**Sealed oil-immersed distribution transformer, 250 kVA**

**Who and why**
- Network operators need a 10 kV to 400 V transformer for small outdoor substations, fenced or on a platform. Crews visit rarely, so it must run for years without oil care.

**Electrical targets**
- 250 kVA, three-phase, 50 Hz, Dyn11; no-load ratio within 0.5%
- Ratio adjustable to ±5% in 2.5% steps by one fitter, line dead, tank closed; it must not be left between steps
- No-load loss up to 550 W, load loss up to 3,000 W
- Impedance 4% ±10%; survives 9 kA on the 400 V side for 2 s
- 10 kV side: 35 kV for a minute, 75 kV impulse, 125 mm in air around live metal

**Duty and environment**
- Outdoors, -25 to 40 °C; oil rise up to 60 K at full load
- Oil level readable from outside; excess pressure released before the tank is damaged

**Size and handling**
- Up to 1,450 × 1,150 × 1,250 mm and 1,250 kg filled
- Lifted filled by a two-leg sling; takes rollers at its corners, lengthwise or crosswise

**Must fit**
- Anchors: four 14 mm holes at 700 × 660 mm
- 10 kV bushings: 74 mm holes, M10 studs on a 123 mm circle, M12 stems
- 400 V bushings: 45 mm holes with M20 stems; neutral 28 mm with M12
- Cable palms: four 14 mm holes at 32 mm; neutral four 12 mm at 26 mm
- Earth M12; drain G3/4

**Business**
- 600 a year; middle-priced, bought on price and losses together
- The maker is a transformer shop: steel tank welding, core stacking, coil winding
- No press tools for tank-sized pieces; dies and moulds for small parts only

**Design reasoning**

**What 250 kVA asks for**

The line currents are 250,000/(√3 × 10,000) = 14.4 A and 250,000/(√3 × 400) = 361 A. A delta winding carries 14.4/√3 = 8.3 A. At 4% impedance a short circuit draws 361/0.04 = 9 kA.

The tank will hold about 260 litres of oil. Between a cold, dead unit at -25 °C and a loaded one near 100 °C, filling at about 35 °C leaves some 65 K on the hot side. That is 260 × 0.00075 × 65 = 12.7 litres of expansion, and nearly as much shrinkage when cold.

**Fitting core and coils into the length**

I choose a three-limb core of grain-oriented steel. With 31 low-voltage turns each turn carries 231/31 = 7.45 V, and 7.45/(4.44 × 50 × 0.020 m²) gives 1.68 T. The high-voltage coil has 1,342 turns on the middle tap, so the ratio is 1,342/31/√3 = 24.99.

Round limbs would suit the coils under short-circuit force. For the same iron they are about 53 mm wider than a flat-sided limb, though, which makes the row of three coils some 160 mm longer and uses up the whole length allowance. I use a stepped limb 116 mm wide and 204 mm deep in oval coils at 265 mm pitch. The flat coil sides are the price.

The low-voltage coil is copper foil, 290 × 0.55 mm, at 361/160 = 2.3 A/mm². Stacked strip would need transposed parallels. In foil the current can spread along the height to face the outer coil, which keeps the axial force down. The outer coil is 2.24 mm wire at 2.1 A/mm². Between them lie 8 mm: two 3 mm oil ducts and a 2 mm barrier.

At 75 °C the resistances are 0.0214 × 31 × 0.66/160 = 0.0027 Ω and 0.0214 × 1,342 × 0.91/3.94 = 6.6 Ω. The three phases lose about 2.4 kW. Bars and stray flux should bring this to 2.7 kW.

**A sealed tank that has to breathe**

A gas cushion could take the expansion. To stay within 25 kPa it needs 12.7 × 125/25 = 64 litres, or 142 mm of extra tank height. That makes the unit 1,261 mm high, over the limit. Rigid radiators cool but do not stretch.

Hollow fins do both jobs. There are 52, folded from 1.2 mm steel, 210 mm deep, 520 mm high, with 7 mm of oil inside. They offer 52 × 2 × 0.21 × 0.52 = 11.4 m², or about 13 m² with the walls: 3,150/13 = 240 W/m². I estimate that they take 15.8 litres at 23 kPa. Rods of 10 mm tie their noses together.

One fitting on the cover shows the level and vents the tank. A float moves a blue or a red marker behind three windows. Above it a spring presses a disc with 17.7 N on a 30 mm sealing circle, so it lifts at 17.7/707 = 0.025 MPa. At mid fin the oil's head adds 5.4 kPa, and the tank is proved at 32 kPa.

**Changing the ratio with the tank closed**

Links under a hatch would open the oil to the air at each change. I use a rotary switch through the cover. Each phase has six fixed contacts at 15° steps, and a sprung copper bridge joins two neighbours. This closes a break in the winding, and each step cuts out 34 turns, or 2.5%. One bridge per phase avoids a second sliding contact to a common ring. A spring force of 48 N gives 24 N a contact for 8.3 A.

The handle lifts 6 mm to free a pin from its notch. Between notches it stands 5 mm higher, and its wings then keep the screw cap from closing.

**Taking 361 A through a steel cover**

Steel closed round a single phase conductor would heat. A stainless cover cures that at the cost of the whole plate. I cut a 6 mm slot through the row of low-voltage holes and weld in stainless strips.

The high-voltage porcelains are held by three claws each. Every 10 kV terminal stays at least 164 mm from earthed metal, the nearest being a lifting lug, and 205 mm from the next phase.

**Hanging the core from the cover**

A core bolted to the floor would leave its last connections to be made through hand holes. I hang core and coils from the cover, so the joints are made in the open. Slotted hangers are set to each tank's depth until the feet stand on the floor, where four locators place them. Bows of 25 copper leaves, 0.2 mm each, keep this setting and the cover's bulge off the low-voltage stems.

The cover gasket is 8 mm thick. Steel bars stop it at 6 mm, a 25% squeeze.

**How it is made**

Tank plates are laser cut and folded from S235 (the lifting hooks from S355), and bars are sawn, so no large tool is needed. The fin walls come off a folding line with their ends welded shut. Core strips are sheared with 45° ends and stacked. Coils are wound on glued-paper cylinders.

At 5,400 claws a year a progressive die pays. The switch base and the bushing discs are moulded, which forms their pockets and slots directly. Porcelain bodies and caps are turned before firing, and the rings under the cover are pressed. Fittings are turned from bar, with threads and sealing faces cut together where the shape allows.

Fasteners, O-rings, grooved pins, the drain valve and the thermometer are bought.

**Order of assembly**

1. Weld, prove and paint the tank.
2. Stack the lower yoke and limbs, lower the coils, lace the top yoke and clamp it.
3. Fit bars and lead supports, hang the assembly from the finished cover, and join the leads.
4. Dry under vacuum, retighten, lower into the tank and bolt down with 26 bolts.
5. Fill warm, fit the gauge, top up through it, fit the valve, and test.

**Check against the brief**

- **Ratio and vector group:** met by turns and connections, 0.03% off.
- **Tap steps:** met, five positions. Nothing in the switch stops someone turning it live, so a lug beside the screw cap takes the operator's padlock. Its 6 mm shackle lies over the cap's roof and lets the cap rise by less than 5 mm, where it takes over 8 mm to come free. A plate on the roof warns to open it only with the 10 kV and 400 V sides both dead. Once the padlock is off, only the working rule is left.
- **Losses:** about 450 W (355 kg at 1.27 W/kg) and 2,700 W; to be tested.
- **Impedance:** estimated at 4.3%, close to the upper limit of 4.4%; to be tested.
- **Short circuit:** 9,000/160 = 56 A/mm² heats the foil by about 40 K in 2 s; the forces are to be tested.
- **Insulation:** air clearance met at 164 mm; both voltage tests to be done.
- **Oil rise, -25 to 40 °C:** to be tested in a heat run. The fins' life needs a pressure-cycle test.
- **Oil level:** met: when oil is lost, the float's 30 mm fall changes the blue marker for the red one in windows 28 mm high.
- **Pressure release:** not met by these figures. The floor sees 25 + 8.6 = 33.6 kPa, more than the 32 kPa proof. I estimate 260 MPa at small spots on the tray ends, above S235's yield, and a small lasting set in the fins after the first proof. A violent fault needs about 34 kPa to open the valve fully. The tray ends must be stiffened to stay below yield even then, and the tank proved with at least 34 + 8.6 = 42.6 kPa at the floor. Whether the tray's long sides and the fins stand this has to be worked out and tested, as fins of thicker sheet would breathe less.
- **Size:** met on its base, 1,290 × 980 × 1,119 mm, or 1,000 mm wide with the thermometer tied on for shipping. Missed on rollers, which add at least 118 + 40 = 158 mm: 1,277 mm is over the 1,250 mm allowed, so the roller's cheeks must be shortened.
- **Mass:** about 1,100 kg, within the limit; to be weighed.
- **Lifting:** two hooks at opposite corners take 5.4 kN each with upright sling legs, and more with spread ones, which must rise at over 60° to clear a 10 kV bushing; to be tested. The sling turns round the edges of the rim and the cover, which could cut it. Above each hook a half-round bar of 10 mm radius is welded to both edges, so that no guard can be forgotten. The lower bar passes much of the pull into the rim, which the test must cover too.
- **Rollers:** met, four holes on an 84 mm square take them either way. One roller is packed; a set needs four.
- **Interfaces:** sizes met, but the high-voltage bushings use three studs where the standard pattern has four. The buyer has to be asked whether three will do. The claws are highly stressed, at an estimated 640 MPa, while the S235 under their hardened case yields at 235 MPa. They must be made of thicker or stronger steel, and the stress worked out again.
- **Volume and tooling:** tooling met, with dies and moulds for small parts only. That the shop can build 600 a year isn't shown; the welding and winding hours for each unit have to be worked out.
- **Price:** not costed; it has to be worked out together with the cost of the losses.

**Before a tank is filled, lifted or switched on**

The model that follows still lacks the stiffer tank asked for under pressure release, the stronger claws and the shorter roller cheeks. These hold up the design's release.

design.py (build123d, millimetres) builds the pieces and their assembly, and ends with product, the parts list, where each made piece names the folder of its shop programs. Its other words: bodies: what moves as one, the first standing still; joins: how the copies of a body hold; joints: a tree, each at 0 in the pose drawn; after: joints that move first; holds_by: the pair that keeps a setting, or hand, or load; loose: taken away before the rest moves; stops: copies that meet at the end of a range; followers: pushed along until they touch; springs: their two ends; order: each copy with the way it comes from, and how far; show: about six seconds of the product at work; comes_out: pulls right out; yearly: how many are made in a year; spec: the ratings, loads, sizes and flows of such a product; harnesses: wires and cables with their ends, holds and runs, cut to length; fills: oil, gas, sand, potting or vacuum in a vessel, not drawn. Part 1 of 5:

FILE: design.py
"""Sealed oil-immersed distribution transformer: 250 kVA, 10/0.4 kV, Dyn11, with a five-step off-circuit tap switch."""

from math import asin, atan2, ceil, cos, degrees, hypot, pi, radians, sin, sqrt, tan

from build123d import *


# Base and tank
BEAM_H, BEAM_W, BEAM_T, BEAM_L, BEAM_X = 60, 40, 5, 770, 328
SOLE_W, SOLE_T, SOLE_R, SOLE_OUT, SOLE_SPAN = 110, 5, 10, 12, 660
ANCHOR_D, ANCHOR_OUT, RIB_H, RIB_T, RIB_Y = 14, 22, 50, 6, 90
BASE_H = SOLE_T + BEAM_H
TANK_L, TANK_W = 850, 540
WALL = 4
INNER_L, INNER_W, FLOOR_Z = TANK_L - 2 * WALL, TANK_W - 2 * WALL, BASE_H + WALL
POST_LEG = 51
STIFFENER_W, STIFFENER_T, STIFFENER_TOP, GUSSET_L, GUSSET_T, GUSSET_TOE, GUSSET_Y = 50, 8, 178, 90, 6, 12, 85  # inside the tray
FIN_PITCH, FIN_DEPTH, FIN_H, FIN_Z = 45, 210, 520, 182
FIN_SHEET, FIN_GAP, FIN_NOSE, FIN_LAP = 1.2, 7, 2.5, 5
FIN_W = FIN_GAP + 2 * FIN_SHEET
LONG_FINS, LONG_MARGIN, END_FINS, END_MARGIN = 16, 40, 10, 20
ROD_D, ROD_INSET, ROD_OVER, ROD_MELT = 10, 2, 6, 0.04
BAND_Z, BAND_H = FIN_Z + FIN_H, 63
RIM_Z, RIM_W, RIM_T = BAND_Z + BAND_H, 54, 6
STOP_BAR, LONG_STOP_L, END_STOP_L = 6, 890, 580
GASKET_BAR, LONG_GASKET_BAR_L, END_GASKET_BAR_L = 4, 840, 530  # the bars on the rim's inner edge
HOOK_X, HOOK_T, HOOK_H, HOOK_BACK, HOOK_KNEE, HOOK_TOE = 389, 10, 108, 16, 80, 6
HOOK_REACH, HOOK_ARM, HOOK_LIP = 48, 10, 24
SLING_GUARD_D, SLING_GUARD_L = 20, 90
EARTH_X, EARTH_Z, EARTH_PAD, EARTH_THREAD = 343, 93, (28, 56, 16), 12
PLATE_X, PLATE_Z, PLATE_L, PLATE_H, PLATE_T, HOLDER_T = -20, 574, 150, 106, 1, 2
RIVET_SPAN, RIVET_HOLE = (138, 94), 4.3
DRAIN_X, DRAIN_Z, DRAIN_BOSS_D, DRAIN_BOSS_L, DRAIN_HOLE, DRAIN_BORE = 250, 95, 40, 20, 22, 19
G34, G34_PITCH, VALVE_THREAD_L, VALVE_L, BALL_Z, BALL_R = 26.44, 1.814, 14, 64, 29, 16  # G3/4 ball valve
PLUG_RING = (32, 27, 2)  # DIN 7603
PACK_X, PACK_L, PACK_D, PACK_TIES = 193, 240, 30, (138, 272)

# Cover; the heights of its fittings count from its top face
COVER_L, COVER_W, COVER_T = 955, 645, 6
COVER_Z = RIM_Z + RIM_T + STOP_BAR + COVER_T
GASKET_W, GASKET_T, BOLT_HOLE = 12, 8, 12
BOLT_X, BOLT_Y, LONG_BOLTS, END_BOLTS = 448, 295, 9, 6
LONG_PITCH, END_PITCH = 2 * BOLT_X / (LONG_BOLTS - 1), 2 * BOLT_Y / (END_BOLTS - 1)
BOND_X, BOND_STUD_L, BOND_HOLE, BOND_WASHER = 456, 35, 20, (34, 11, 3)  # the studs that earth the cover; their wide holes in the rim locate nothing
BOND_SEAT = (36, 50, 3)  # the stainless seat under each of those holes
LUG_X, LUG_Y, LUG_W, LUG_H, LUG_T, LUG_EYE, LUG_EYE_Z, LUG_TOE = 346, 133, 58, 70, 8, 28, 38, 5
POCKET_AT, POCKET_COLLAR_D, POCKET_COLLAR, POCKET_FLANGE_D, POCKET_FLANGE_H = (-266, -174), 38, 5, 42, 5
POCKET_FLATS, POCKET_NUT_H, POCKET_CAP_D, POCKET_CAP_H, POCKET_DOME = 30, 18, 27, 25, 9
POCKET_THREAD, POCKET_NECK, POCKET_TAPPED, POCKET_CORE_L = 20, 10, 12.5, 15
POCKET_D, POCKET_BORE, POCKET_TUBE_L, POCKET_PLUG, POCKET_SPIGOT_D, POCKET_SPIGOT, POCKET_SOCKET = 16, 12, 90, 4, 25, 12, 5
POCKET_SEAL_FREE, POCKET_SEAL_SET = 2, 1.6
POCKET_TUBE_Z, POCKET_NUT_Z = POCKET_SOCKET - POCKET_SPIGOT - POCKET_TUBE_L, POCKET_COLLAR + POCKET_SEAL_SET

# High-voltage bushings, 12 kV / 250 A
PHASE_PITCH = 265
PHASE_X = (PHASE_PITCH, 0, -PHASE_PITCH)  # A, B, C
HV_Y, HV_HOLE, HV_STEM, HV_STEM_TOP = 203, 74, 12, 266
HV_SEAT, HV_FLANGE_R, HV_FLANGE_Z, HV_TRUNK_R, HV_CORE_R = 4, 52, 24, 34, 30
HV_BEAD_R, HV_BEAD_Z, HV_BEAD_H = 36, 38, 10
SHED_R, SHED_Z, SHED_PITCH = 61, 84, 41.5
HV_TOP, HV_SEAL_GAP, HV_CAP_TOP = 194, 5, 215
HV_TAIL, HV_BORE, HV_DISC_D, HV_DISC_T, HV_DISC_SPIGOT, HV_STEM_TAIL = 70, 30, 50, 12, 5, 124
HV_SEAL_D, HV_STOP_RING, HV_DISC_WASHER = 22, (32, 25), (37, 13, 3)
HV_THREADS, HV_KEY = (41, 56), (4, 26)  # thread lengths at foot and head; the cross pin that keys the stem to the disc
HV_DOG_L, HV_DOG_W, HV_DOG_H, HV_DOG_PLAY = 46, 8, 5, 1  # the dogs that key the disc to the porcelain
STUD_CIRCLE, STUD_L, CLAW_ANGLES = 123, 50, (30, 150, 270)
CLAW_H, CLAW_W, CLAW_T, CLAW_BEND, CLAW_HOLE = 36, 24, 4, 3.2, 10.5
CLAW_NOSE, CLAW_FRONT, CLAW_SEAT, CLAW_BACK, CLAW_SKIRT, CLAW_NOTCH, CLAW_RELIEF = -22, -15, 6, 19, 5, 27, 1

# Low-voltage bushings: 1 kV / 630 A for the phases, 1 kV / 250 A for the neutral
LV_PITCH, LV_Y = 126, -189
LV_X, NEUTRAL_X = (LV_PITCH, 0, -LV_PITCH), 2 * LV_PITCH  # a, b, c
LV = dict(stem=20, hole=45, foot_r=40, foot_z=17, waist_r=26, cap_r=23.5, top=50, cap_top=81, stem_top=150, inner_r=35,
          flag_z=108, barrel_h=46, plate=60, plate_z=53, plate_y=14, eyes=32, eye=14, tie_z=100, pitch=2.5, threads=(45, 74), key=(4, 32))
NEUTRAL = dict(stem=12, hole=28, foot_r=26, foot_z=14, waist_r=16.5, cap_r=18, top=47, cap_top=71, stem_top=120, inner_r=25,
               flag_z=84, barrel_h=39, plate=54, plate_z=49, plate_y=11, eyes=26, eye=12, tie_z=80.5, pitch=1.75, threads=(45, 54), key=(3, 20))
LV_SEAT, LV_SEAL_GAP, LV_WAIST_Z, LV_SHED_Z = 5, 3, 29, 39
BREAK_W = 6  # the stainless strips between their holes
LV_SPIGOT, LV_PAD_T, LV_RING_H, LV_STEM_TAIL, KEY_RISE = 20, 2, 28, 82, 5
LV_TAIL = COVER_T + LV_PAD_T + LV_RING_H
LV_KEY_Z, HV_KEY_Z = KEY_RISE - LV_TAIL, KEY_RISE - HV_TAIL - HV_DISC_T
FLAG_T, FLAG_WALL, EAR_W, SLIT, PINCH_OUT, PINCH_EDGE, PINCH_HOLE, EYE_CHAMFER = 6, 4, 12, 2, 11, 11, 6.6, 0.5
FLAG_STOCK, FLAG_DRAFT, FLAG_STEP = 2, 1.5, 4  # the casting's allowance and draft, and where its milled face ends
TAG_W, TAG_L, TAG_T, TAG_EYE, TAG_OUT, TAG_SWING, HV_TAG_ANGLES = 26, 62, 1.5, 12.5, 31, (-13, 10, 0), (160, 105, -35)
TIE_W, TIE_T, TIE_LOOP = 2.5, 1, 8

# Oil gauge with its relief valve
GAUGE_AT, GAUGE_D, GAUGE_BOSS_D, GAUGE_BOSS_H, GAUGE_FOOT_D, GAUGE_FOOT_Z, GAUGE_TOP = (-381, 15), 48.3, 65, 19, 64, 36, 293
WINDOW_Z, WINDOW_W, WINDOW_H, WINDOW_R, WINDOW_ANGLE, WINDOWS = 216, 32, 28, 3.5, -60, (0, 120, 240)
GAUGE_BORE, GAUGE_THREAD, GAUGE_PITCH, GAUGE_SPIGOT, GAUGE_SOCKET = 34.1, 42, 2, 18, 2
GAUGE_MOUTH_D, GAUGE_MOUTH, GAUGE_HOLE = 44, 2.5, 36
GAUGE_TUBE_Z = GAUGE_FOOT_Z - GAUGE_SOCKET
SEAT_THREAD, SEAT_SPIGOT, SEAT_TAPPED = 42, 12.5, 15
GLASS_Z, GLASS_D, GLASS_BORE, GLASS_LAP, WASHER_FREE, WASHER_SET = 190, 38, 34, 5, 3, 2.5
GLASS_L = GAUGE_TOP - SEAT_SPIGOT - GLASS_Z - 2 * WASHER_SET
GAUGE_FOOT_H, WASHER_BITE = GAUGE_FOOT_Z - GAUGE_BOSS_H - WASHER_SET, (WASHER_FREE - WASHER_SET) / 2
FLOAT_D, FLOAT_H, FLOAT_FALL, FLOAT_SOCKET, FLOAT_STEM, FLOAT_BORE = 24, 110, 30, 20, 4, 4.1
MARKER_D, MARKER_H, MARKER_WALL, MARKER_DRAFT, MARKER_HUB, MARKER_SPOKE = 32, 32, 1.4, 0.6, 9, 6
FLOAT_STEM_Z = GAUGE_TUBE_Z + FLOAT_FALL + FLOAT_H - FLOAT_SOCKET
SEAT_D, SEAT_H, HOOD_D, HOOD_Z, HOOD_H, BLEED_ANGLE = 52, 12, 58, 13, 30, -128
THROAT_D, THROAT_Z, PORT_D, PORT_R, PORT_TOP, CAGE_BORE = 29, -4, 12, 10, -2, 37  # heights above the tube's end
PORTS, VENTS, VENT_D, VENT_Z, SEAT_EDGE = 4, 8, 9, 17, 2
HOOD_THREAD, HOOD_WALL, HOOD_SKIRT, HOOD_ROOF, GUIDE_D, GUIDE_L = 44, 2, 9, 31, 6, 10
SEAT_MOUTH, SEAT_CONE, SEAL_BITE, RELIEF_LIFT = 31, 30, 0.2, 7
DISC_PILOT, DISC_PILOT_L, DISC_HUB_D, DISC_HUB_GRIP = 28.5, 4.5, 8, 0.04
SHROUD_D, SHROUD_T, SHROUD_RECESS_D, SHROUD_LIP, SHROUD_STEP_D, SHROUD_H = 33, 1.5, 31, 0.9, 16.5, 4.5
BLEED_SCREW_L, BLEED_BALL, BLEED_TAPPED, BLEED_DRILLED, BLEED_HOLE = 5, 4, 6.5, 8.1, 1.5
SHAFT_RING, RELIEF_RING_BORE, RELIEF_CORD = (12, 2), 25, 3  # O-rings
SEAT_CONE_Z, RING_CONE_Z = (SEAT_H - (SEAT_MOUTH - d) / 2 / tan(radians(SEAT_CONE)) for d in (THROAT_D, RELIEF_RING_BORE + RELIEF_CORD))
RELIEF_RING_Z = RING_CONE_Z + (RELIEF_CORD / 2 - SEAL_BITE) / sin(radians(SEAT_CONE))
DISC_Z, DISC_GROOVE_D = RELIEF_RING_Z + RELIEF_CORD / 2, RELIEF_RING_BORE + 2 * SEAL_BITE
DISC_POST = HOOD_ROOF + GUIDE_L - RELIEF_LIFT - DISC_Z
RELIEF_SPRING = dict(wire=1.2, outer=20, active_coils=3, free_length=35.5, fitted_length=HOOD_ROOF - DISC_Z - SHROUD_T)
PROOF_BAR = 0.32  # the tank's proof pressure: the valve's 0.25, and the oil's head on the fins

# Tap switch: six contacts a phase, of which a sprung, wiping bridge joins two
SWITCH_AT, SWITCH_RING_D, SWITCH_RING_H, CAP_D, CAP_H = (97, 28), 72, 8, 66, 60.5
CAP_THREAD, CAP_PITCH, CAP_TAPPED, CAP_DEPTH, CAP_LIFT = 58, 3, 17, 55.5, 90
CAP_SEAL_FREE, CAP_SEAL_SET = 2, 1.6
CAP_TOP, WARNING_PLATE = SWITCH_RING_H + CAP_SEAL_SET + CAP_H, (50, 0.5)
PADLOCK_R, PADLOCK_W, PADLOCK_T, PADLOCK_EYE = CAP_D / 2 + 2, 24, 6, 7
PADLOCK_STEP, PADLOCK_FOOT, PADLOCK_FOLDS, PADLOCK_Z = 9, 39, (22, 40), CAP_TOP + PADLOCK_EYE / 2 + 0.5
RING_NUT_H, SPANNER_R, SPANNER_HOLE, SPANNER_HOLES, LOCK_PIN, LOCK_ANGLE = 12, 23.5, 3.2, 12, (3, 16), 90
NECK_D, NECK_KEY_D, NECK_FLATS, NECK_KEY_TOP, NECK_STOP_D, NECK_FLANGE_D = 40, 45, 41, 5, 52, 73
NECK_FLANGE_Z, NECK_FOOT_Z, NECK_TOP, POSITIONER_T = -9, -17, 22, 6
SHAFT_D, SHAFT_TIP_D, SHAFT_FLATS, SHAFT_TOP, SHAFT_PLAY, SHAFT_COLLAR_D, SHAFT_COLLAR = 16, 12, 10, 56, 0.08, 20, (-21, -17.2)
SHAFT_SEALS, SEAL_GROOVE_D, SEAL_GROOVE_W, CLIP_GROOVE_W, SHAFT_CENTRE = (-4, 10), 12.7, 2.7, 1.35, 5
HANDLE_Z, HANDLE_L, HANDLE_H, HANDLE_W, HANDLE_HUB_D, HANDLE_WELL_D, HANDLE_FLOOR = 32, 53, 18, 10, 24, 17, 8
WING_H, WING_GAP = 32, 30
POSITIONER_D, INDEX_R, INDEX_NOTCH, NOTCH_R, INDEX_DEPTH, STOP_R = 54, 22.5, 4.2, 22, 5, 21
INDEX_PIN, STOP_PIN, ROTOR_PIN_D = (4, 20), (6, 22), 5
INDEX_Z = NECK_TOP + POSITIONER_T - INDEX_DEPTH
INDEX_SOCKET = INDEX_Z + INDEX_PIN[1] - HANDLE_Z
RETAINER_D, RETAINER_BORE, RETAINER_T, POSITIONER_HOLE, POSITIONER_SINK = 22, 5.5, 2, 4.5, 9
TICK_R, TICK_W, TICK_DEPTH = (13, 19), 0.6, 0.3
HANDLE_LIFT = SHAFT_TOP - HANDLE_Z - HANDLE_H
HANDLE_SPRING = dict(wire=1.2, outer=15.5, active_coils=3, free_length=20, fitted_length=SHAFT_TOP - HANDLE_Z - HANDLE_FLOOR)
DECK_Z, DECK_T, DECK_D, CROWN_T, BASE_SCREW_R, POSITIONER_SCREW_R = -68, 8, 188, 6, 15.5, 14
FENCE_R, FENCE_W, FENCE_H = (66, 91), 3, 11  # the ribs between the taps' lugs
TAPS, TAP_STEP, SECTORS = 6, 15, (330, 90, 210)
CONTACT_R, CONTACT_D, CONTACT_L, PLUNGER_D, PLUNGER_L, PLUNGER_TIP, SPRING_FLOOR = 76, 12, 24, 10, 10, 3, 21
BRIDGE_W, BRIDGE_H, BRIDGE_DEPTH, BRIDGE_CROWN, BRIDGE_CORNER = 30, 14, 18, 50, 3
ROTOR_D, ROTOR_H, ROTOR_Z, ROTOR_HUB_D, ROTOR_HUB_H, SCALLOP_R = 132, 22, -80, 45, 12, 34
TAP_SWING = TAP_STEP * (TAPS - 2) / 2
STOP_ANGLE = TAP_SWING + degrees(asin((HANDLE_W + STOP_PIN[0]) / 2 / STOP_R))
BRIDGE_R = CONTACT_R * cos(radians(TAP_STEP / 2)) - sqrt((CONTACT_D / 2 + BRIDGE_CROWN) ** 2 - (CONTACT_R * sin(radians(TAP_STEP / 2))) ** 2) + BRIDGE_CROWN - BRIDGE_DEPTH
BRIDGE_TRAVEL, BRIDGE_EDGE = 2, 2.5
BRIDGE_FLOOR, BRIDGE_POCKET = BRIDGE_R - BRIDGE_TRAVEL, (BRIDGE_W + 0.6, BRIDGE_H + 0.4, 3.2)
PLUNGER_R = BRIDGE_R - PLUNGER_L
CONTACT_SPRING = dict(wire=1.2, outer=9.3, active_coils=9, free_length=32.5, fitted_length=PLUNGER_R - SPRING_FLOOR)
CONTACT_STUD, CONTACT_STUD_L, CONTACT_THREAD_L, CONTACT_FLATS, CONTACT_SUNK = 6, 24, 18, 14, 3
ROTOR_PIN_Z = ROTOR_Z - (ROTOR_H + ROTOR_HUB_H) / 2
LUG_GAP = 1  # room for a lead's ring lug on its stud

# Core and coils: 200 cm2 of iron at 1.68 T, 31 turns of foil and 1,342 +/- 2 x 34 turns of wire; impedance 4.3%, load loss 2.7 kW
PACKETS = ((116, 54), (110, 66), (100, 77), (90, 84), (76, 91), (60, 97), (40, 102))  # strip width, half the stack
CORE_W, CORE_Y = PACKETS[0][0], PACKETS[-1][1]
BOOK_T, STEP_LAPS = 13, (-5, 0, 5)  # the thickest book of like strips, and how far the joints of successive books are shifted
HV_VOLTS, LV_VOLTS, LV_AMPS, HERTZ = 10000, 400, 361, 50
CORE_STRIP, LV_TURNS, LV_FOIL, HV_TURNS, TAP_TURNS, HV_WIRE = 0.27, 31, 0.55, 1342, 34, 2.24
YOKE_Z, YOKE_SPAN = 145, 450
TOP_YOKE_Z = YOKE_Z + YOKE_SPAN
LIMB_FLAT, COIL_H, END_RING_H, EDGE_STRIP_H = 94, 310, 12, 10  # oval coils
FOIL_W = COIL_H - 2 * EDGE_STRIP_H
CYLINDER_R, LV_IN, LV_OUT, DUCT, BARRIER_T, HV_OUT, STRIP_W = 60.5, 62.5, 83, 3, 2, 123, 6
START_BULGE, FINISH_BULGE = 7, 6.5  # what each bar adds to the foil coil's front
# The y of the centres of an oval's rear and front ends: each duct and bar moves them outward
LIMB_ENDS = (LIMB_FLAT / 2, -LIMB_FLAT / 2)
FOIL_ENDS = (LIMB_ENDS[0], LIMB_ENDS[1] - START_BULGE)
COIL_ENDS = (FOIL_ENDS[0] + DUCT, FOIL_ENDS[1] - DUCT - FINISH_BULGE)
HV_ENDS = (COIL_ENDS[0] + DUCT, COIL_ENDS[1] - DUCT)
LV_DUCT_R, HV_DUCT_R, DUCT_PLAY, STRIP_STEP = (LV_IN + LV_OUT) / 2, 104, 0.05, 22  # cooling ducts after 16 turns and after 5 layers
DUCT_BEARINGS, DUCT_STRIPS, LEAD_NOTCH = (90, 270), 5, (20, 9)
WEDGE_W, WEDGE_T, WEDGE_POINT, PACKING_W = 26.7, 4, 60, 60
PACKING_T = CYLINDER_R - CORE_W / 2
BINDING_W, BINDING_T, SHIELD_L, SHIELD_W, SHIELD_T = 30, 1, 145, 164, 2
BINDING_Z = (0, 185, COIL_H - BINDING_W)  # the middle one lies between the tails
# The HV winding's tails, along x from its middle and above its foot; the six taps are at turns 1335 (both sides of the break), 1301, 1369, 1267 and 1403
TAP_TAILS, FINISH_TAIL = ((-22, 36), (22, 55), (0, 45), (30, 146), (-30, 126), (30, 227)), (-80, 244)
TAIL_D, TAIL_OUT, TAIL_BEND, TAIL_RISE, TAIL_TIP_D, TAIL_TIP_L = 8.5, 30, 12, 32, 4.5, 15
BARRIER_R = LV_OUT + DUCT
HV_IN = BARRIER_R + BARRIER_T + DUCT
COIL_Z = YOKE_Z + (YOKE_SPAN - COIL_H) / 2
CLAMP_L, CLAMP_H, CLAMP_W, CLAMP_T, BOARD_T = 826, 80, 50, 5, 3
CLAMP_Y, CLAMP_TOP = CORE_Y + BOARD_T, TOP_YOKE_Z + CLAMP_H / 2
TIE_X, TIE_Y, TIE_L, CROSS_X, CROSS_L = [(k - 1.5) * PHASE_PITCH for k in range(4)], 138, 580, 350, 270
FLANGE_ROW, TIE_BOX_W, TIE_BOX_T = 128, 30, 3  # the y of the other bolts in the clamps' flanges; the boxes between the flanges
YOKE_TIE_W, YOKE_TIE_T, YOKE_SPACER_H = 40, 6, 25
YOKE_TIE_Z = CLAMP_TOP + YOKE_SPACER_H
TIE_HOLE, STRAP_HOLE, TIE_SLEEVE_D, TIE_SLEEVE_BORE = 13.5, 9, 19, 13
BLOCK_X, BLOCK_Y, BLOCK_W, BLOCK_L, OILWAY_W, OILWAY_H = 60, 127, 40, 82, 8, 6
BLOCK_H = (YOKE_SPAN - CLAMP_H - COIL_H) / 2
PHASE_STRIP_T = (PHASE_PITCH - 2 * HV_OUT - BOARD_T) / 2 - BINDING_T
FOOT_L, FOOT_W, FOOT_T, FOOT_THREAD, SPACER_D, SPACER_BORE = 400, 60, 16, 12, 25, 15
LOCATOR_Y, LOCATOR_D, LOCATOR_TIP, LOCATOR_SHANK, LOCATOR_H, LOCATOR_HOLE, LOCATOR_MOUTH = 175, 20, 8, 36, 52, 25, 35
FOOT_TOP = FLOOR_Z + FOOT_T
SPACER_H = YOKE_Z - CLAMP_H / 2 - FOOT_TOP
HANGER_W, HANGER_H, TAB_H, HANGER_BOLT_Z, HANGER_HOLE, HANGER_SLOT = 50, 120, 70, 730, 13.5, 20
HANGER_GAP = 2.5  # between a hanger and its tab; it is packed with washers to suit the core's stack
STRAP_X, STRAP_Y, STRAP_W, STRAP_T, STRAP_DEPTH, STRAP_EDGE = -100, -87, 20, 0.5, 50, 12

# Bars and lead supports
BAR_W, BAR_T, BAR_HOLE, LAP_HOLES = 30, 5, 11, (0, -30)  # bar end 30
LINK_TAB, TAB_HOLE = 40, 13.5  # bar end 40
START_Y, FINISH_Y, STAR_Y, LINK_Y = LIMB_ENDS[1] - LV_IN, FOIL_ENDS[1] - DUCT - LV_OUT, -163, -219  # faces toward the core
START_CROSS_Z, FINISH_CROSS_Z, STAR_Z, LINK_Z = 542, 531, 610, 595  # where the bars pass under the clamp, and their laps' upper bolts
FLEX_SPAN, FLEX_REACH, FLEX_BEND, FLEX_LEAF = 70, 55, 25, 0.2
CLEAT_L, CLEAT_H, CLEAT_T, CLEAT_Z, CLEAT_HOLE, CLEAT_SPACER_D, BRACKET_W, BRACKET_T = 440, 30, 20, 630, 9, 28, 30, 5
CLEAT_X, BRACKET_Y = [(k - 1.5) * LV_PITCH for k in range(4)], LINK_Y + CLEAT_T
LEDGE_Z = CLAMP_TOP - CLAMP_H + CLAMP_T  # the top of the upper clamps' lower flanges
RAIL_L, RAIL_W, RAIL_T, RAIL_Y, RAIL_BOLT_X, RAIL_HOLE, RAIL_TAB_W = 800, 30, 20, 175, 380, 11, 30
RAIL_Z = LEDGE_Z + SPACER_H
LEAD_CLEAT_L, LEAD_CLEAT_W, LEAD_BOLT_X, NOTCH_PLAY, NOTCH_EDGE = 700, 48, (-295, 0, 295), 1.4, 1
RAIL_BACK, DELTA_Y = RAIL_Y + RAIL_W / 2, 235  # leads rise between rail and cleat, and the delta links run along the cleat's rear edge
BUNDLE_D, LEAD_D = 20, 6.6
BUNDLE_X, LINE_X, DELTA_X = (200, 90, -175), (172, -75, -330), (50, -215, -265)  # where tap bundles, line leads and delta links rise
TAPE_X = ((215, 110), (-50, -155), (-175, -30, 115, 260))  # where the delta links are taped to the cleat
LEAD_BOARD, LEAD_BOARD_X, LEAD_BOARD_HOLE, PILLAR_D, PILLAR_BORE, PILLAR_H = (600, 296, 8), (-280, -70, 280), 180, 16, 10, 46
LEAD_BOARD_TOP = CLAMP_TOP + PILLAR_H + LEAD_BOARD[2]
LEAD_SHIELD, LEAD_SHIELD_Y, TAPE_HOLE = (76, 60), 142, 8

# High-voltage leads: their ways and free lengths by phase
LEAD, COIL_AMPS = "1x4 flex cable, copper rope in 2 mm of crepe paper", 8.3
TAP_FORKS = {"low fork": (370, (1, 2, 3)), "high fork": (470, (4, 5))}  # heights at which the tails' leads join the bundle
# Where the tap bundles of the outer phases are taped to the lead board: place, way, and the taps that leave there
TAP_TIES = ((((230, 115), (1, -2), ()), ((245, 60), (0, -1), (4, 5, 6)), ((220, -70), (-1, 0), (1, 2, 3))), (),
            (((-200, 105), (0, -1), ()), ((-150, 10), (1, -1), ()), ((-75, -25), (1, 0), (1, 2, 3, 4, 5, 6))))
TAP_FAN_Z = 660  # where the middle phase's bundle opens
TAP_FOOT_L = [(81, 64, 66, 76, 93, last) for last in (152, 127, 127)]
TAP_TRUNK_L = ((100, 145, 169, 58, 168), (100, 164, 70), (100, 164, 178, 114, 86))
TAP_HEAD_L = ((110, 92, 87, 120, 97, 94), (160, 140, 125, 123, 133, 150), (125, 110, 105, 120, 140, 165))
LINE_LEAD_L = ((91, 140), (89, 130), (90, 123))
DELTA_LINK_L = ((148, 105, 126, 122), (148, 105, 126, 122), (101, 122, 145, 145, 145, 140))

ROLLER_AT, ROLLER_REACH, ROLLER_PLATE, ROLLER_T, ROLLER_BOLTS = (391, -476), 110, 108, 8, 84
WHEEL_D, WHEEL_W, WHEEL_FLANGE, CHEEK_W, CHEEK_END, CHEEK_GAP = 80, 60, (7, 3), 50, 22, 62  # the flange's thickness at root and edge
WHEEL_BORE, SLEEVE_D, SLEEVE_BORE, ROLLER_HOLE = 18, 17.8, 12.5, 9

# Standard fasteners by thread: across flats, head, nut, thin nut; washer bore, outside, thickness
HEX = {6: (10, 4, 5.2, 3), 8: (13, 5.3, 6.8, 4), 10: (16, 6.4, 8.4, 5), 12: (18, 7.5, 10.8, 6), 20: (30, 12.5, 18, 10)}
WASHERS = {6: (6.4, 12, 1.6), 8: (8.4, 16, 1.6), 10: (10.5, 20, 2), 12: (13, 24, 2.5), 20: (21, 37, 3)}
CONICAL = {5: (5.3, 11, 1.2), 6: (6.4, 14, 1.5), 8: (8.4, 18, 2), 10: (10.5, 23, 2.5), 12: (13, 29, 3)}
SPLIT = {10: (10.2, 18.1, 2.2), 12: (12.2, 21.1, 2.5)}
COARSE, FINE = {4: 0.7, 5: 0.8, 6: 1, 12: 1.75}, 1.5  # pitches
TAPPED = {4: (10, 12.5), 5: (12, 15)}  # depths of a blind hole's thread and core
RELIEF_DEPTH, RELIEF_WIDTH = 0.8, 2  # of a thread's relief groove, in pitches
SQUEEZE = 1  # of the bushings' and the switch's rubber rings, half into each face
DRILL_POINT = 0.3  # in diameters
PIN_GRIP = 0.04
NUT = {d: sizes[2] for d, sizes in HEX.items()}
THIN_NUT = {d: sizes[3] for d, sizes in HEX.items()}
WASHER = {d: sizes[2] for d, sizes in WASHERS.items()}
CONICAL_T = {d: sizes[2] for d, sizes in CONICAL.items()}
SPLIT_T = {d: sizes[2] for d, sizes in SPLIT.items()}
LINK_TOP = -LV_TAIL - WASHER[20] - THIN_NUT[20]
STAR_TOP = -LV_TAIL - WASHER[12] - NUT[12]
HV_LUG_Z = -HV_TAIL - HV_DISC_T - HV_DISC_WASHER[2] - NUT[12]
TAP_LUG_Z = DECK_Z + DECK_T + WASHER[6] + NUT[6]

STANDING = (Align.CENTER, Align.CENTER, Align.MIN)
HANGING = (Align.CENTER, Align.CENTER, Align.MAX)
UP, DOWN, FRONT, REAR, RIGHT, LEFT = (0, 0, 1), (0, 0, -1), (0, -1, 0), (0, 1, 0), (1, 0, 0), (-1, 0, 0)
SIDES, CORNERS = (-1, 1), ((1, 1), (-1, 1), (-1, -1), (1, -1))


# ---------------------------------------------------------------- Shared shapes

def outline(corners, plane=Plane.XZ):
    """A closed sketch through corners (u, v); a third number is that corner's radius."""
    with BuildSketch(plane) as sketch:
        Polygon(*[corner[:2] for corner in corners], align=None)
        for u, v, radius in (corner for corner in corners if len(corner) == 3):
            fillet(sketch.vertices().sort_by_distance((u, v, 0))[0], radius)
    return sketch.sketch


def polar(radius, angle):
    return radius * cos(radians(angle)), radius * sin(radians(angle))


def block(length, width, height):
    with BuildPart() as piece:
        Box(length, width, height, align=STANDING)
    return piece.part


def ring(outside, bore, height):
    with BuildPart() as piece:
        with BuildSketch():
            Circle(outside / 2)
            Circle(bore / 2, mode=Mode.SUBTRACT)
        extrude(amount=height)
    return piece.part


def rod(diameter, length, edge=0.5, align=STANDING):
    with BuildPart() as piece:
        Cylinder(diameter / 2, length, align=align)
        if edge:
            chamfer(piece.edges().filter_by(GeomType.CIRCLE), edge)
    return piece.part


def hexagon(flats, height):
    """A hexagon on z = 0, with its corners chamfered at both ends."""
    corner, edge = flats / sqrt(3) + 0.01, 0.06 * flats
    with BuildPart() as piece:
        with BuildSketch():
            RegularPolygon(flats / 2, 6, major_radius=False)
        extrude(amount=height)
        revolve(outline([(0, 0), (flats / 2 - 0.05, 0), (corner, edge), (corner, height - edge), (flats / 2 - 0.05, height), (0, height)]), Axis.Z, mode=Mode.INTERSECT)
    return piece.part


def turned(corners):
    """A round piece from its section's corners (radius, z)."""
    with BuildPart() as piece:
        revolve(outline(corners), Axis.Z)
    return piece.part


def threaded(d, pitch, shoulder, tip):
    """The corners of an outside thread's section, from the relief at its shoulder to the chamfer at its tip."""
    way, depth = (1 if tip > shoulder else -1), RELIEF_DEPTH * pitch
    start = shoulder + way * RELIEF_WIDTH * pitch
    return [(d / 2 - depth, shoulder), (d / 2 - depth, start), (d / 2, start), (d / 2, tip - way * depth), (d / 2 - depth, tip)]


def blind_thread(d, pitch, tapped, drilled):
    """A tapped hole under z = 0, with its core hole and the drill's point."""
    core = (d - pitch) / 2
    return turned([(0, 0), (0, -drilled - DRILL_POINT * 2 * core), (core, -drilled), (core, -tapped), (d / 2, -tapped), (d / 2, 0)])


def blind_hole(diameter, depth):
    """A hole drilled upward from z = 0, with the drill's point."""
    return turned([(0, 0), (diameter / 2, 0), (diameter / 2, depth), (0, depth + DRILL_POINT * diameter)])


def coil_spring(size):
    return ring(size["outer"], size["outer"] - 2 * size["wire"], size["fitted_length"])


def channel(width, height, wall, plane):
    """A channel's section, its back on the upright axis."""
    return outline([(0, 0), (width, 0), (width, wall), (wall, wall), (wall, height - wall), (width, height - wall), (width, height), (0, height)], plane)


def oval_tube(inner, outer, height, inner_ends=COIL_ENDS, outer_ends=COIL_ENDS):
    with BuildPart() as piece:
        with BuildSketch():
            for radius, (rear, front), mode in ((outer, outer_ends, Mode.ADD), (inner, inner_ends, Mode.SUBTRACT)):
                with Locations((0, (rear + front) / 2)):
                    SlotCenterToCenter(rear - front, 2 * radius, rotation=90, mode=mode)
        extrude(amount=height)
    return piece.part


def ducted(tube, ends, radius):
    """A coil with upright oil ducts between its layers; they lie in its ends, outside the core's windows."""
    width = DUCT + DUCT_PLAY
    with BuildPart() as piece:
        add(tube)
        with BuildSketch():
            for y, bearing in zip(ends, DUCT_BEARINGS):
                with BuildLine(mode=Mode.PRIVATE):
                    middle = CenterArc((0, y), radius + width / 2, bearing - DUCT_STRIPS * STRIP_STEP / 2, DUCT_STRIPS * STRIP_STEP)
                SlotArc(middle, width)
        extrude(amount=COIL_H, mode=Mode.SUBTRACT)
    return piece.part


def loop(first, second, span):
    """The outline that a band takes round two circles of these radii, span apart along x."""
    angle = 90 - degrees(asin((first - second) / span))
    (ax, ay), (bx, by) = polar(first, angle), polar(second, angle)
    with BuildSketch() as sketch:
        with BuildLine():
            ThreePointArc((ax, ay), (-first, 0), (ax, -ay))
            Line((ax, -ay), (span + bx, -by))
            ThreePointArc((span + bx, -by), (span + second, 0), (span + bx, by))
            Line((span + bx, by), (ax, ay))
        make_face()
    return sketch.sketch


# ---------------------------------------------------------------- Bought parts

def make_bolt(d, length):
    """ISO 4017."""
    with BuildPart() as piece:
        add(hexagon(*HEX[d][:2]))
        Cylinder(d / 2, length, align=HANGING)
        chamfer(piece.edges().sort_by(Axis.Z)[0], 0.6)
    return piece.part


def make_nut(d, thin=False):
    """ISO 4032, or the thin ISO 4035."""
    with BuildPart() as piece:
        add(hexagon(HEX[d][0], THIN_NUT[d] if thin else NUT[d]))
        Hole(d / 2)
    return piece.part


def make_axle_nut():
    """ISO 7040 M12, with its nylon ring."""
    with BuildPart() as piece:
        add(hexagon(HEX[12][0], NUT[12]))
        Cylinder(8.45, 14.4, align=STANDING)
        fillet(piece.edges().sort_by(Axis.Z)[-1], 1.2)
        Hole(6)
    return piece.part


def make_washer(d):
    """ISO 7089."""
    bore, outside, thickness = WASHERS[d]
    return ring(outside, bore, thickness)


def make_conical_washer(d):
    """DIN 6796, pressed flat."""
    bore, outside, thickness = CONICAL[d]
    return ring(outside, bore, thickness)


def make_lock_washer(d):
    """DIN 127, pressed flat."""
    bore, outside, thickness = SPLIT[d]
    with BuildPart() as piece:
        add(ring(outside, bore, thickness))
        Box(outside, 1, 2 * thickness, align=(Align.MIN, Align.CENTER, Align.CENTER), mode=Mode.SUBTRACT)
    return piece.part


def socket_screw(d, length, head, key):
    top = head[-1][1]
    with BuildPart() as piece:
        revolve(outline([(0, -length), (d / 2 - 0.5, -length), (d / 2, 0.5 - length), *head, (0, top)]), Axis.Z)
        with BuildSketch(Plane.XY.offset(top)):
            RegularPolygon(key / 2, 6, major_radius=False)
        extrude(amount=-0.6 * key, mode=Mode.SUBTRACT)
    return piece.part


def make_base_screw():
    return socket_screw(5, 16, [(2.5, 0), (4.25, 0), (4.25, 4.5), (3.85, 5)], 4)


def make_positioner_screw():
    return socket_screw(4, 12, [(2, -2.48), (4.48, 0)], 2.5)


def make_handle_screw():
    return socket_screw(5, 12, [(2.5, 0), (4.75, 0), (4.75, 0.4), (4.3, 1.1), (1.9, 2.75)], 3)


def make_bleed_screw():
    return socket_screw(5, BLEED_SCREW_L, [(2.5, 0)], 2.5)


def make_bleed_ball():
    with BuildPart() as piece:
        Sphere(BLEED_BALL / 2)
    return piece.part


def make_pin(d, length):
    """ISO 8740, grooved from end to end; it is driven into a drilled hole of its own size."""
    return rod(d + PIN_GRIP, length, 0.1 * d)


def make_rivet():
    grip = PLATE_T + HOLDER_T
    with BuildPart() as piece:
        revolve(outline([(0, -grip - 2.4), (3.5, -grip - 2.4, 2.3), (3.5, -grip), (2, -grip), (2, 0), (3.5, 0), (3.5, 2.4, 2.3), (0, 2.4)]), Axis.Z)
    return piece.part


def make_weld_stud(length):
    """ISO 13918, with its weld collar."""
    with BuildPart() as piece:
        revolve(outline([(0, 0), (6.5, 0), (6.5, 4, 1), (5, 4), (5, length - 0.6), (4.4, length), (0, length)]), Axis.Z)
    return piece.part


def make_o_ring(bore, cord):
    with BuildPart() as piece:
        Torus((bore + cord) / 2, cord / 2)
    return piece.part


def make_shaft_clip():
    """DIN 6799, groove 12."""
    with BuildPart() as piece:
        add(ring(23, SHAFT_TIP_D, 1.3))
        Box(12, 10.2, 4, align=(Align.MIN, Align.CENTER, Align.CENTER), mode=Mode.SUBTRACT)
    return piece.part


def make_bolt_cap():
    """Pushed over an M10 head and its washer."""
    with BuildPart() as piece:
        revolve(outline([(11, 0), (16, 0), (16, 4, 1), (12.5, 4), (12.5, 15, 1), (0, 15), (0, 2.5), (11, 2.5)]), Axis.Z)
        with BuildSketch():
            RegularPolygon(HEX[10][0] / 2 - 0.02, 6, major_radius=False)
        extrude(amount=13, mode=Mode.SUBTRACT)
    return piece.part


def make_cable_tie(first, second, span):
    """Closed round two circles of these radii, with its lock behind the first."""
    with BuildPart() as piece:
        extrude(loop(first + TIE_T, second + TIE_T, span), TIE_W, dir=UP)
        with Locations((-first - 2.5, 0, 0)):
            Box(4, 4.5, TIE_W, align=STANDING)
        extrude(loop(first, second, span), TIE_W, dir=UP, mode=Mode.SUBTRACT)
    return piece.part


def make_thermometer():
    """The stem thermometer for the pocket, still in its sleeve."""
    with BuildPart() as piece:
        Cylinder(PACK_D / 2, PACK_L)
        fillet(piece.edges().filter_by(GeomType.CIRCLE), 4)
    return piece.part


def make_drain_valve():
    """Flow along z, spindle along y; the lug on its neck stops the lever both ways."""
    with BuildPart() as piece:
        revolve(outline([(0, -VALVE_THREAD_L), (G34 / 2, -VALVE_THREAD_L), (G34 / 2, 8), (21, 14), (21, 44), (15, 50), (0, 50)]), Axis.Z)
        add(hexagon(32, 10))
        with Locations((0, 0, VALVE_L - 16)):
            add(hexagon(32, 16))
        with Locations(Plane((0, 0, BALL_Z), RIGHT, REAR)):
            Cylinder(12, 30, align=STANDING)
        extrude(outline([polar(8, 120), polar(12, 120), polar(12, 150), polar(8, 150)], Plane((0, 30, BALL_Z), RIGHT, REAR)), 4, dir=REAR)
        Hole(DRAIN_BORE / 2)
        with Locations((0, 0, VALVE_L)):
            Cylinder(G34 / 2, VALVE_THREAD_L, align=HANGING, mode=Mode.SUBTRACT)
        with Locations(Plane((0, 0, BALL_Z), RIGHT, REAR)):
            Sphere(BALL_R, mode=Mode.SUBTRACT)
            Cylinder(5, 31, align=STANDING, mode=Mode.SUBTRACT)
    return piece.part


def make_drain_lever():
    """Ball, spindle and wing lever, shut."""
    with BuildPart() as piece:
        with Locations((0, 0, 30.5)):
            Cylinder(13, 4, align=STANDING)
        extrude(outline([(0, 0), polar(30, 30), polar(30, 90), polar(30, 150)], Plane.XY.offset(30)), 5, dir=UP, mode=Mode.SUBTRACT)
        Sphere(BALL_R - 0.03)
        Cylinder(4.97, 36, align=STANDING)
        extrude(outline([(-13, 34.5), (13, 34.5), (30, 40, 3), (30, 52, 3), (0, 44, 10), (-30, 52, 3), (-30, 40, 3)]), 3, both=True)
        with Locations(Plane.YZ):
            Cylinder(DRAIN_BORE / 2, 2 * BALL_R, mode=Mode.SUBTRACT)
    return piece.part


def make_drain_plug():
    with BuildPart() as piece:
        revolve(outline([(0, -12), (G34 / 2, -12), (G34 / 2, 0), (16, 0), (16, 4), (0, 4)]), Axis.Z)
        with Locations((0, 0, 2)):
            add(hexagon(24, 12))
    return piece.part


# ---------------------------------------------------------------- Base and tank

def make_beam():
    with BuildPart() as piece:
        extrude(channel(BEAM_W, BEAM_H, BEAM_T, Plane.XZ), BEAM_L / 2, both=True)
        with Locations([(ANCHOR_OUT, side * SOLE_SPAN / 2, 0) for side in SIDES]):
            Cylinder(ANCHOR_D / 2, BEAM_T, align=STANDING, mode=Mode.SUBTRACT)
    return piece.part


def make_sole_plate():
    """Under each end of a beam: it takes an anchor bolt, or a roller set lengthwise or crosswise."""
    with BuildPart() as piece:
        with BuildSketch():
            RectangleRounded(SOLE_W, SOLE_W, SOLE_R)
            with Locations((ANCHOR_OUT - SOLE_OUT, 0)):
                Circle(ANCHOR_D / 2, mode=Mode.SUBTRACT)
            with GridLocations(ROLLER_BOLTS, ROLLER_BOLTS, 2, 2):
                Circle(ROLLER_HOLE / 2, mode=Mode.SUBTRACT)
        extrude(amount=SOLE_T)
    return piece.part


def make_floor_rib():
    """On edge between the beams; it stiffens the floor against the oil's pressure."""
    return block(2 * BEAM_X, RIB_T, RIB_H)


def make_tray():
    outer, inner, high = TANK_W / 2, INNER_W / 2, FIN_Z - BASE_H
    with BuildPart() as piece:
        extrude(outline([(-outer, high), (-outer, 0, 2 * WALL), (outer, 0, 2 * WALL), (outer, high),
                         (inner, high), (inner, WALL, WALL), (-inner, WALL, WALL), (-inner, high)], Plane.YZ), TANK_L / 2, both=True)
        with Locations(Plane((DRAIN_X, inner, DRAIN_Z - BASE_H), RIGHT, REAR)):
            Cylinder(DRAIN_HOLE / 2, WALL, align=STANDING, mode=Mode.SUBTRACT)
    return piece.part


def make_tray_end():
    half, high = INNER_W / 2, FIN_Z - FLOOR_Z
    with BuildPart() as piece:
        extrude(outline([(-half, 0, WALL), (half, 0, WALL), (half, high), (-half, high)], Plane.XY), WALL, dir=UP)
    return piece.part


def make_side_stiffener():
    """Lies flat inside the top of a long side, and carries the fin wall's thrust to the tray's ends."""
    return block(INNER_L, STIFFENER_W, STIFFENER_T)


def make_end_gusset():
    """Ties a tray end to the floor over the beam, between the core's clamps; its heel clears their seam."""
    high, heel = STIFFENER_TOP - FLOOR_Z, 2 * WALL
    with BuildPart() as piece:
        extrude(outline([(0, heel), (0, high), (-GUSSET_TOE, high), (-GUSSET_L, GUSSET_TOE), (-GUSSET_L, 0), (-heel, 0)], Plane.YZ), GUSSET_T / 2, both=True)
    return piece.part


def make_corner_post():
    with BuildPart() as piece:
        extrude(outline([(0, 0, 2 * WALL), (-POST_LEG, 0), (-POST_LEG, -WALL), (-WALL, -WALL, WALL), (-WALL, -POST_LEG), (0, -POST_LEG)], Plane.XY), FIN_H, dir=UP)
    return piece.part


def make_long_band():
    return block(TANK_L, BAND_H, WALL)


def make_end_band():
    return block(INNER_W, BAND_H, WALL)


def rim_bar(length, bolt_out, pitch, count, stud_out=None):
    with BuildPart() as piece:
        Box(length, RIM_W, RIM_T, align=(Align.CENTER, Align.MIN, Align.MIN))
        with Locations((0, bolt_out)), GridLocations(pitch, 0, count, 1):
            Hole(BOLT_HOLE / 2)
        if stud_out:
            with Locations((0, stud_out)):
                Hole(BOND_HOLE / 2)
    return piece.part


def make_long_rim():
    return rim_bar(INNER_L + 2 * RIM_W, BOLT_Y - INNER_W / 2, LONG_PITCH, LONG_BOLTS)


def make_end_rim():
    return rim_bar(INNER_W, BOLT_X - INNER_L / 2, END_PITCH, END_BOLTS - 2, BOND_X - INNER_L / 2)


def make_long_stop_bar():
    return block(LONG_STOP_L, STOP_BAR, STOP_BAR)


def make_end_stop_bar():
    return block(END_STOP_L, STOP_BAR, STOP_BAR)


def make_long_gasket_bar():
    """With the end bars it centres the gasket, keeps it out of the tank, and shields it while the core is lowered."""
    return block(LONG_GASKET_BAR_L, GASKET_BAR, STOP_BAR)

def make_end_gasket_bar():
    return block(END_GASKET_BAR_L, GASKET_BAR, STOP_BAR)


def make_stud_seat():
    """Stainless, and seal-welded under the rim: the bare face that an earth stud's washer bears on."""
    with BuildPart() as piece:
        with BuildSketch():
            RectangleRounded(*BOND_SEAT[:2], 5)
            Circle(BOND_HOLE / 2, mode=Mode.SUBTRACT)
        extrude(amount=BOND_SEAT[2])
    return piece.part


def fin_wall(count, margin):
    """One folded sheet, centred on x = 0, with hollow fins toward +y."""
    with BuildPart() as piece:
        with BuildSketch(Plane.XY.offset(FIN_LAP)):
            with GridLocations(FIN_PITCH, 0, count, 1):
                RectangleRounded(FIN_W, 2 * FIN_DEPTH, FIN_NOSE)
        extrude(amount=FIN_H)
        split(bisect_by=Plane.XZ, keep=Keep.BOTTOM)
        Box((count - 1) * FIN_PITCH + FIN_W + 2 * margin, FIN_SHEET, FIN_H + 2 * FIN_LAP, align=(Align.CENTER, Align.MIN, Align.MIN))
        with BuildSketch(Plane.XY.offset(FIN_LAP + FIN_SHEET)):
            with GridLocations(FIN_PITCH, 0, count, 1):
                RectangleRounded(FIN_GAP, 2 * (FIN_DEPTH - FIN_SHEET), FIN_NOSE - FIN_SHEET)
        extrude(amount=FIN_H - 2 * FIN_SHEET, mode=Mode.SUBTRACT)
    return piece.part


def make_long_fin_wall():
    return fin_wall(LONG_FINS, LONG_MARGIN)


def make_end_fin_wall():
    return fin_wall(END_FINS, END_MARGIN)


def make_long_fin_rod():
    return rod(ROD_D, (LONG_FINS - 1) * FIN_PITCH + 2 * ROD_OVER, 0, Align.CENTER)


def make_end_fin_rod():
    return rod(ROD_D, (END_FINS - 1) * FIN_PITCH + 2 * ROD_OVER, 0, Align.CENTER)


def make_lifting_hook():
    """Its back is welded to the wall and its arm under the rim; the lip keeps the sling in."""
    lip = HOOK_REACH - HOOK_ARM
    with BuildPart() as piece:
        extrude(outline([(0, 0), (HOOK_REACH, 0), (HOOK_REACH, -HOOK_LIP, 4), (lip, -HOOK_LIP, 4), (lip, -HOOK_ARM, 8), (HOOK_BACK, -HOOK_ARM, 8),
                         (HOOK_BACK, -HOOK_KNEE, 6), (HOOK_TOE, -HOOK_H), (0, -HOOK_H)], Plane.YZ), HOOK_T / 2, both=True)
    return piece.part


def make_sling_guard():
    """Half-round bar, its flat back on y = 0: above each hook one on the rim's edge and one on the cover's keep the sling off both."""
    with BuildPart() as piece:
        with Locations(Plane.YZ):
            Cylinder(SLING_GUARD_D / 2, SLING_GUARD_L)
        Box(2 * SLING_GUARD_L, SLING_GUARD_D, 2 * SLING_GUARD_D, align=(Align.CENTER, Align.MAX, Align.CENTER), mode=Mode.SUBTRACT)
    return piece.part


def make_earth_pad():
    """Stainless, and tapped M12 for the earth conductor's lug."""
    width, height, thickness = EARTH_PAD
    with BuildPart() as piece:
        with BuildSketch():
            with Locations((0, (height - width) / 2)):
                SlotOverall(height, width, rotation=90)
        extrude(amount=thickness)
        Hole(EARTH_THREAD / 2)
    return piece.part


def make_drain_boss():
    """Tapped G3/4."""
    return ring(DRAIN_BOSS_D, G34, DRAIN_BOSS_L)


def make_locator():
    """The feet are on its full diameter before the cover's earth studs reach the rim."""
    with BuildPart() as piece:
        revolve(outline([(0, 0), (LOCATOR_D / 2, 0), (LOCATOR_D / 2, LOCATOR_SHANK), (LOCATOR_TIP / 2, LOCATOR_H), (0, LOCATOR_H)]), Axis.Z)
    return piece.part


def riveted_plate(thickness):
    with BuildPart() as piece:
        with BuildSketch():
            RectangleRounded(PLATE_L, PLATE_H, 2)
            with GridLocations(*RIVET_SPAN, 2, 2):
                Circle(RIVET_HOLE / 2, mode=Mode.SUBTRACT)
        extrude(amount=thickness)
    return piece.part


def make_plate_holder():
    return riveted_plate(HOLDER_T)


def make_rating_plate():
    return riveted_plate(PLATE_T)


# ---------------------------------------------------------------- Transport roller

def make_roller_plate():
    with BuildPart() as piece:
        with BuildSketch():
            RectangleRounded(ROLLER_PLATE, ROLLER_PLATE, 5)
            with GridLocations(ROLLER_BOLTS, ROLLER_BOLTS, 2, 2):
                Circle(ROLLER_HOLE / 2, mode=Mode.SUBTRACT)
        extrude(amount=ROLLER_T)
    return piece.part


def make_roller_cheek():
    half = CHEEK_W / 2
    with BuildPart() as piece:
        extrude(outline([(-ROLLER_REACH, -half), (CHEEK_END, -half, 10), (CHEEK_END, half, 10), (-ROLLER_REACH, half)], Plane.XY), ROLLER_T, dir=UP)
        Hole(SLEEVE_BORE / 2)
    return piece.part


def make_roller_wheel():
    half, flange, (root, edge) = WHEEL_W / 2, ROLLER_PLATE / 2, WHEEL_FLANGE
    with BuildPart() as piece:
        revolve(outline([(0, -half), (WHEEL_D / 2, -half, 2), (WHEEL_D / 2, half - root, 3), (flange, half - edge), (flange, half), (0, half)]), Axis.Z)
        Hole(WHEEL_BORE / 2)
    return piece.part


def make_roller_sleeve():
    """Clamped between the cheeks; the wheel runs on it."""
    return ring(SLEEVE_D, SLEEVE_BORE, CHEEK_GAP)


# ---------------------------------------------------------------- Cover

COVER_BOLTS = [(-BOLT_X + k * LONG_PITCH, side * BOLT_Y) for side in SIDES for k in range(LONG_BOLTS)]
COVER_BOLTS += [(side * BOLT_X, -BOLT_Y + k * END_PITCH) for side in SIDES for k in range(1, END_BOLTS - 1)]
HV_AT = [(x, HV_Y) for x in PHASE_X]
LV_AT = [(x, LV_Y) for x in LV_X]
NEUTRAL_AT = (NEUTRAL_X, LV_Y)


def make_cover():
    """Tank holes 24/250, 1/630 and 1/250 for the bushings; a slot links the low-voltage holes, so that no steel closes round one phase."""
    openings = ((COVER_BOLTS, BOLT_HOLE), (HV_AT, HV_HOLE), (LV_AT, LV["hole"]), ([NEUTRAL_AT], NEUTRAL["hole"]),
                ([SWITCH_AT], NECK_KEY_D + 1), ([GAUGE_AT], GAUGE_HOLE), ([POCKET_AT], POCKET_SPIGOT_D + 0.5))
    with BuildPart() as piece:
        with BuildSketch():
            RectangleRounded(COVER_L, COVER_W, 2)
            for centres, diameter in openings:
                with Locations(centres):
                    Circle(diameter / 2, mode=Mode.SUBTRACT)
            with Locations(NEUTRAL_AT):
                Rectangle(len(LV_AT) * LV_PITCH, BREAK_W, align=(Align.MAX, Align.CENTER), mode=Mode.SUBTRACT)
        extrude(amount=COVER_T)
    return piece.part


def flux_break(next_hole):
    """Non-magnetic; it fills the cover's slot from a phase's hole, at the origin, to the next hole, and is welded in and ground flush."""
    with BuildPart() as piece:
        with Locations((LV["hole"] / 2, 0)):
            Box(LV_PITCH - (LV["hole"] + next_hole) / 2, BREAK_W, COVER_T, align=(Align.MIN, Align.CENTER, Align.MIN))
    return piece.part


def make_phase_flux_break():
    return flux_break(LV["hole"])


def make_neutral_flux_break():
    return flux_break(NEUTRAL["hole"])


def make_cover_gasket():
    """At its free thickness, glued to the rim close round the gasket bars. The bars let the cover squeeze it by a quarter, and it spreads to 16, short of the bolt holes."""
    length, width = INNER_L + 2 * GASKET_BAR, INNER_W + 2 * GASKET_BAR
    with BuildPart() as piece:
        with BuildSketch():
            RectangleRounded(length + 2 * GASKET_W, width + 2 * GASKET_W, GASKET_W + GASKET_BAR)
            RectangleRounded(length, width, GASKET_BAR, mode=Mode.SUBTRACT)
        extrude(amount=GASKET_T)
    return piece.part


def make_lifting_lug():
    """Its toes run out into the weld."""
    half = LUG_W / 2
    with BuildPart() as piece:
        extrude(outline(both_halves([(half + LUG_TOE, 0), (half + LUG_TOE, 2), (half, LUG_TOE + 2, 6), (half, LUG_H, 10)])), LUG_T / 2, both=True)
        with Locations(Plane.XZ), Locations((0, LUG_EYE_Z)):
            Hole(LUG_EYE / 2)
    return piece.part


def make_cover_tab():
    half = HANGER_W / 2
    with BuildPart() as piece:
        extrude(outline([(-half, -TAB_H, 8), (half, -TAB_H, 8), (half, 0), (-half, 0)]), LUG_T / 2, both=True)
        with Locations(Plane.XZ), Locations((0, HANGER_BOLT_Z - COVER_Z + COVER_T)):
            Hole(HANGER_HOLE / 2)
    return piece.part
